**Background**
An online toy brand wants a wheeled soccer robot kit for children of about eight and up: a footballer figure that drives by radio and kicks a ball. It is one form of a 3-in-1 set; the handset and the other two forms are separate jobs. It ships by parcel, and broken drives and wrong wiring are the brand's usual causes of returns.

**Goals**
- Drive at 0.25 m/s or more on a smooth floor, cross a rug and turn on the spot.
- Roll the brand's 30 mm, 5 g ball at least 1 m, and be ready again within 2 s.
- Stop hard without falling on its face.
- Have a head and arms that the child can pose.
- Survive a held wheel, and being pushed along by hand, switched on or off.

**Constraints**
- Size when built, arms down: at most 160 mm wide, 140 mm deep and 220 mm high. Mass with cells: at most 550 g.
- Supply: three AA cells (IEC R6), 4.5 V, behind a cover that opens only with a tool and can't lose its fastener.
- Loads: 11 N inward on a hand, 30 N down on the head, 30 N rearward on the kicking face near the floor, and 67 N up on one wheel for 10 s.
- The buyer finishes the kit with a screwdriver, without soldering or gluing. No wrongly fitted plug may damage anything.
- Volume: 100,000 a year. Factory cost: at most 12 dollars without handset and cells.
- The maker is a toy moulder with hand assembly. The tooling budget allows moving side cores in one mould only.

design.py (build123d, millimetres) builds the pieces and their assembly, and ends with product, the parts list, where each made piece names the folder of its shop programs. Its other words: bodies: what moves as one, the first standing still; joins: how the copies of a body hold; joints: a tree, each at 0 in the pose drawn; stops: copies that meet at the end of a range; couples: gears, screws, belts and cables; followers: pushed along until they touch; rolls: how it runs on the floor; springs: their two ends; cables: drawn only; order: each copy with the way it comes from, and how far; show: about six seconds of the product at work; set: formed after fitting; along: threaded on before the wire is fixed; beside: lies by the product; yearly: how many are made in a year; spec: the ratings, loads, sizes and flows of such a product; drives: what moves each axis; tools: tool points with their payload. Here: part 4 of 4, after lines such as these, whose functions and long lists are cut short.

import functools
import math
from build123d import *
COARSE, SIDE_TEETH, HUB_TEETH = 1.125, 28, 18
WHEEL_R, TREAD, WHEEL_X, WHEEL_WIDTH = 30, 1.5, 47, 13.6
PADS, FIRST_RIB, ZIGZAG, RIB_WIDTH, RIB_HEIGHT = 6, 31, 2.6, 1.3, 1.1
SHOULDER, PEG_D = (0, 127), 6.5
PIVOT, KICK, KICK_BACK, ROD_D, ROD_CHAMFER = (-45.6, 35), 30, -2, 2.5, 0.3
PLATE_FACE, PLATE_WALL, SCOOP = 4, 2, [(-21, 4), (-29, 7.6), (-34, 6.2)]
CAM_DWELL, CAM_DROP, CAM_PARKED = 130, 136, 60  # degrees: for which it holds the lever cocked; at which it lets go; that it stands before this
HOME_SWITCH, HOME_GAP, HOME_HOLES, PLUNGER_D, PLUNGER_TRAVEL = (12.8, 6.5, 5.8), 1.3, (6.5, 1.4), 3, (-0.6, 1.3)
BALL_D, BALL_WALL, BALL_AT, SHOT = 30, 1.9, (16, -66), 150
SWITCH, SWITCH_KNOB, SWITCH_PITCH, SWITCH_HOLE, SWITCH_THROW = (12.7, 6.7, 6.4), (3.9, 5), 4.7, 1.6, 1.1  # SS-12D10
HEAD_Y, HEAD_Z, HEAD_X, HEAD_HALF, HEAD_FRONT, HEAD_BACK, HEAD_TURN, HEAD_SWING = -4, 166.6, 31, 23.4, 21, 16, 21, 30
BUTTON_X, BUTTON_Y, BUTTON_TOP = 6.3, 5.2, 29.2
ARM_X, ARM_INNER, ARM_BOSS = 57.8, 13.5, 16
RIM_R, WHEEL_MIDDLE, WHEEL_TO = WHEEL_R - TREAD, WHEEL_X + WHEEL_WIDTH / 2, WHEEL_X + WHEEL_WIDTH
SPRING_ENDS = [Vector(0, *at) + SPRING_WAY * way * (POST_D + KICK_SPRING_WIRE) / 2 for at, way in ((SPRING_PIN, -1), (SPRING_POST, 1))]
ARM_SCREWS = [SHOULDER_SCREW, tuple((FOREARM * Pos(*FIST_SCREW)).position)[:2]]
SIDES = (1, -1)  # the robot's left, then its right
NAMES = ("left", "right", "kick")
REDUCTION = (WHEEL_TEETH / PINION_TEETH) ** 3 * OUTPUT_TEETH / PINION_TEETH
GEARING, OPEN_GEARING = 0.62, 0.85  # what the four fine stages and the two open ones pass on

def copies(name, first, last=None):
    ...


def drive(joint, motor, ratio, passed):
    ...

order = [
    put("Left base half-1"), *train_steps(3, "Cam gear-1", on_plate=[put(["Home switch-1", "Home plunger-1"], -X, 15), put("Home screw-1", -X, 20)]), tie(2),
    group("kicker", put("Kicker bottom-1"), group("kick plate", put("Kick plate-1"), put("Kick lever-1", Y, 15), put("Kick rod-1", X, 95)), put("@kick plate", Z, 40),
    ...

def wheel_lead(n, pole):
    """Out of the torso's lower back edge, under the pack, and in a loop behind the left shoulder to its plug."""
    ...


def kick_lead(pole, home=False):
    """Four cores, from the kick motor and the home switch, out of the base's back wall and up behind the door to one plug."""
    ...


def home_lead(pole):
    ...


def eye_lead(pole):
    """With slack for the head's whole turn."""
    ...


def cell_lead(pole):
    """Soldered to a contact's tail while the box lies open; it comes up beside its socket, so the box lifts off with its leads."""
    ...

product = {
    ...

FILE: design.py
    "stops": [{"joint": "kick", "at": KICK, "between": ["Kick lever-1", "Kicker bottom-1"]}, {"joint": "kick", "at": KICK_BACK, "between": ["Kick plate-1", "Left base half-1"]},
              *({"joint": "home switch", "at": at, "between": ["Home plunger-1", "Home switch-1"]} for at in PLUNGER_TRAVEL),
              *({"joint": "neck", "at": s * HEAD_SWING - HEAD_TURN, "between": ["Neck-1", "Head front-1"]} for s in SIDES),
              *({"joint": "power switch", "at": at, "between": ["Switch slider-1", "Switch-1"]} for at in (0, 2 * SWITCH_THROW))],
    "followers": [{"joint": "kick", "between": ["Kick lever-1", "Kick cam-1"], "toward": 1}, {"joint": "home switch", "between": ["Home plunger-1", "Kick cam-1"], "toward": 1}],
    "springs": [{"copy": "Kick spring-1", "from": ["kick plate", list(SPRING_ENDS[0])], "to": ["frame", list(SPRING_ENDS[1])]}],
    "drives": [*(drive(f"{name} wheel", n, REDUCTION * HUB_TEETH / SIDE_TEETH, GEARING * OPEN_GEARING) for n, name in enumerate(NAMES[:2], 1)), drive("kick cam", 3, REDUCTION, GEARING)],
    "tools": [{"on": "Kick plate-1", "at": [0, PIVOT[0] - PLATE_FACE, BALL_D / 2], "payload_kg": 0.005}],
    # It rests on the wheels and the rear roller, with its mass centre 5.2 behind the axle and 89 high. Braking hard it nods 1.7 degrees onto the skid,
    # with the kick plate clear of the floor, and falls back: it would need 3.3 degrees to stay down, or 2.6 with both arms held out.
    "rolls": {"along": [0, -1, 0], "wheels": [["left wheel", *copies("Tread pad", 1, PADS)], ["right wheel", *copies("Tread pad", PADS + 1, 2 * PADS)], ["roller", "Roller-1"]]},
    "beside": ["Ball top-1", "Ball bottom-1"],
    # Rails and leads; all cores are 26 AWG, good for 2 A:
    #   4.5 V, 1.9 A with all motors stalled: three AA cells, their contacts, two leads, Supply plug-1, socket J5, then Q10 against reversed cells, the slide switch SW1, which cuts everything, and the resettable fuse F1 against shorts
    #   clamp: the Zener diode D2, 5.6 V, holds that rail down when the robot is pushed along switched off and its motors feed back
    #   3.0 V, 30 mA: regulator U2, for the 2.4 GHz receiver and controller U1, which ramps the wheels' speed and stops the motors when the signal is lost
    #   left wheel motor, 0.6 A: H-bridge Q2 to Q5 (4 A) with Q11 and Q12 for its high gates, shunt R11, socket J4, Plug-2
    #   right wheel motor, 0.6 A: H-bridge Q6 to Q9 with Q13 and Q14, shunt R12, socket J3, Plug-1
    #   kick motor, 0.6 A, one way only: low-side switch Q1 with diode D1, shunt R13, socket J2 pins 1 (4.5 V) and 2 (Q1), Kick plug-1
    #   stall guard: U1 reads each shunt, and rests a motor for 5 s once it has drawn over 0.4 A for 1 s
    #   home switch, 0.3 mA: J2 pins 3 (ground) and 4 (pull-up R14, an input of U1). At power-on and after each kick U1 runs the cam until this closes, so the plate waits cocked
    #   eyes, 2 x 15 mA: switched 4.5 V, socket J1 pins 1 and 3, Eye plug-1, the eye board's resistors
    "cables": [*(wheel_lead(n, pole) for n in (0, 1) for pole in SIDES), *(make(pole) for make in (kick_lead, home_lead, eye_lead, cell_lead) for pole in SIDES)],
    "order": order,
    "show": [{"light": True, "move": {"neck": -HEAD_TURN}, "seconds": 0.8}, {"move": {"roll": -60}, "seconds": 1}, {"move": {"roll": 120}, "seconds": 1.4}, {"move": {"kick cam": 1 - CAM_PARKED}, "seconds": 0.2, "steady": True},
             {"move": {"kick cam": -CAM_PARKED - 40, "ball": SHOT}, "seconds": 0.3, "steady": True}, {"move": {"kick cam": -360}, "seconds": 0.8, "steady": True}, {"move": {"left shoulder": 100, "right shoulder": 100}, "seconds": 1.2}],
    "spec": {"grams": 490, "volts": 4.5, "size": [139, None, 196],
             "loads": [{"on": "Left outer arm-1", "newtons": 11, "way": [-1, 0, 0], "at": [ARM_X + 8, SHOULDER[0] + ARM_SCREWS[1][0], SHOULDER[1] + ARM_SCREWS[1][1]]},  # a child's push on the fist
                       {"on": "Crest button-1", "newtons": 30, "way": [0, 0, -1], "at": [0, HEAD_Y, HEAD_Z + BUTTON_TOP]},  # on the head
                       {"on": "Kick plate-1", "newtons": 30, "way": [0, 1, 0], "at": [0, PIVOT[0] - SCOOP[1][1], PIVOT[1] + SCOOP[1][0]]},  # and on the scoop
                       {"on": "Wheel-1", "newtons": 67, "way": [0, 0, 1], "at": [WHEEL_MIDDLE, 0, TREAD]}]},  # half of a toy's compression test, for 10 s
}
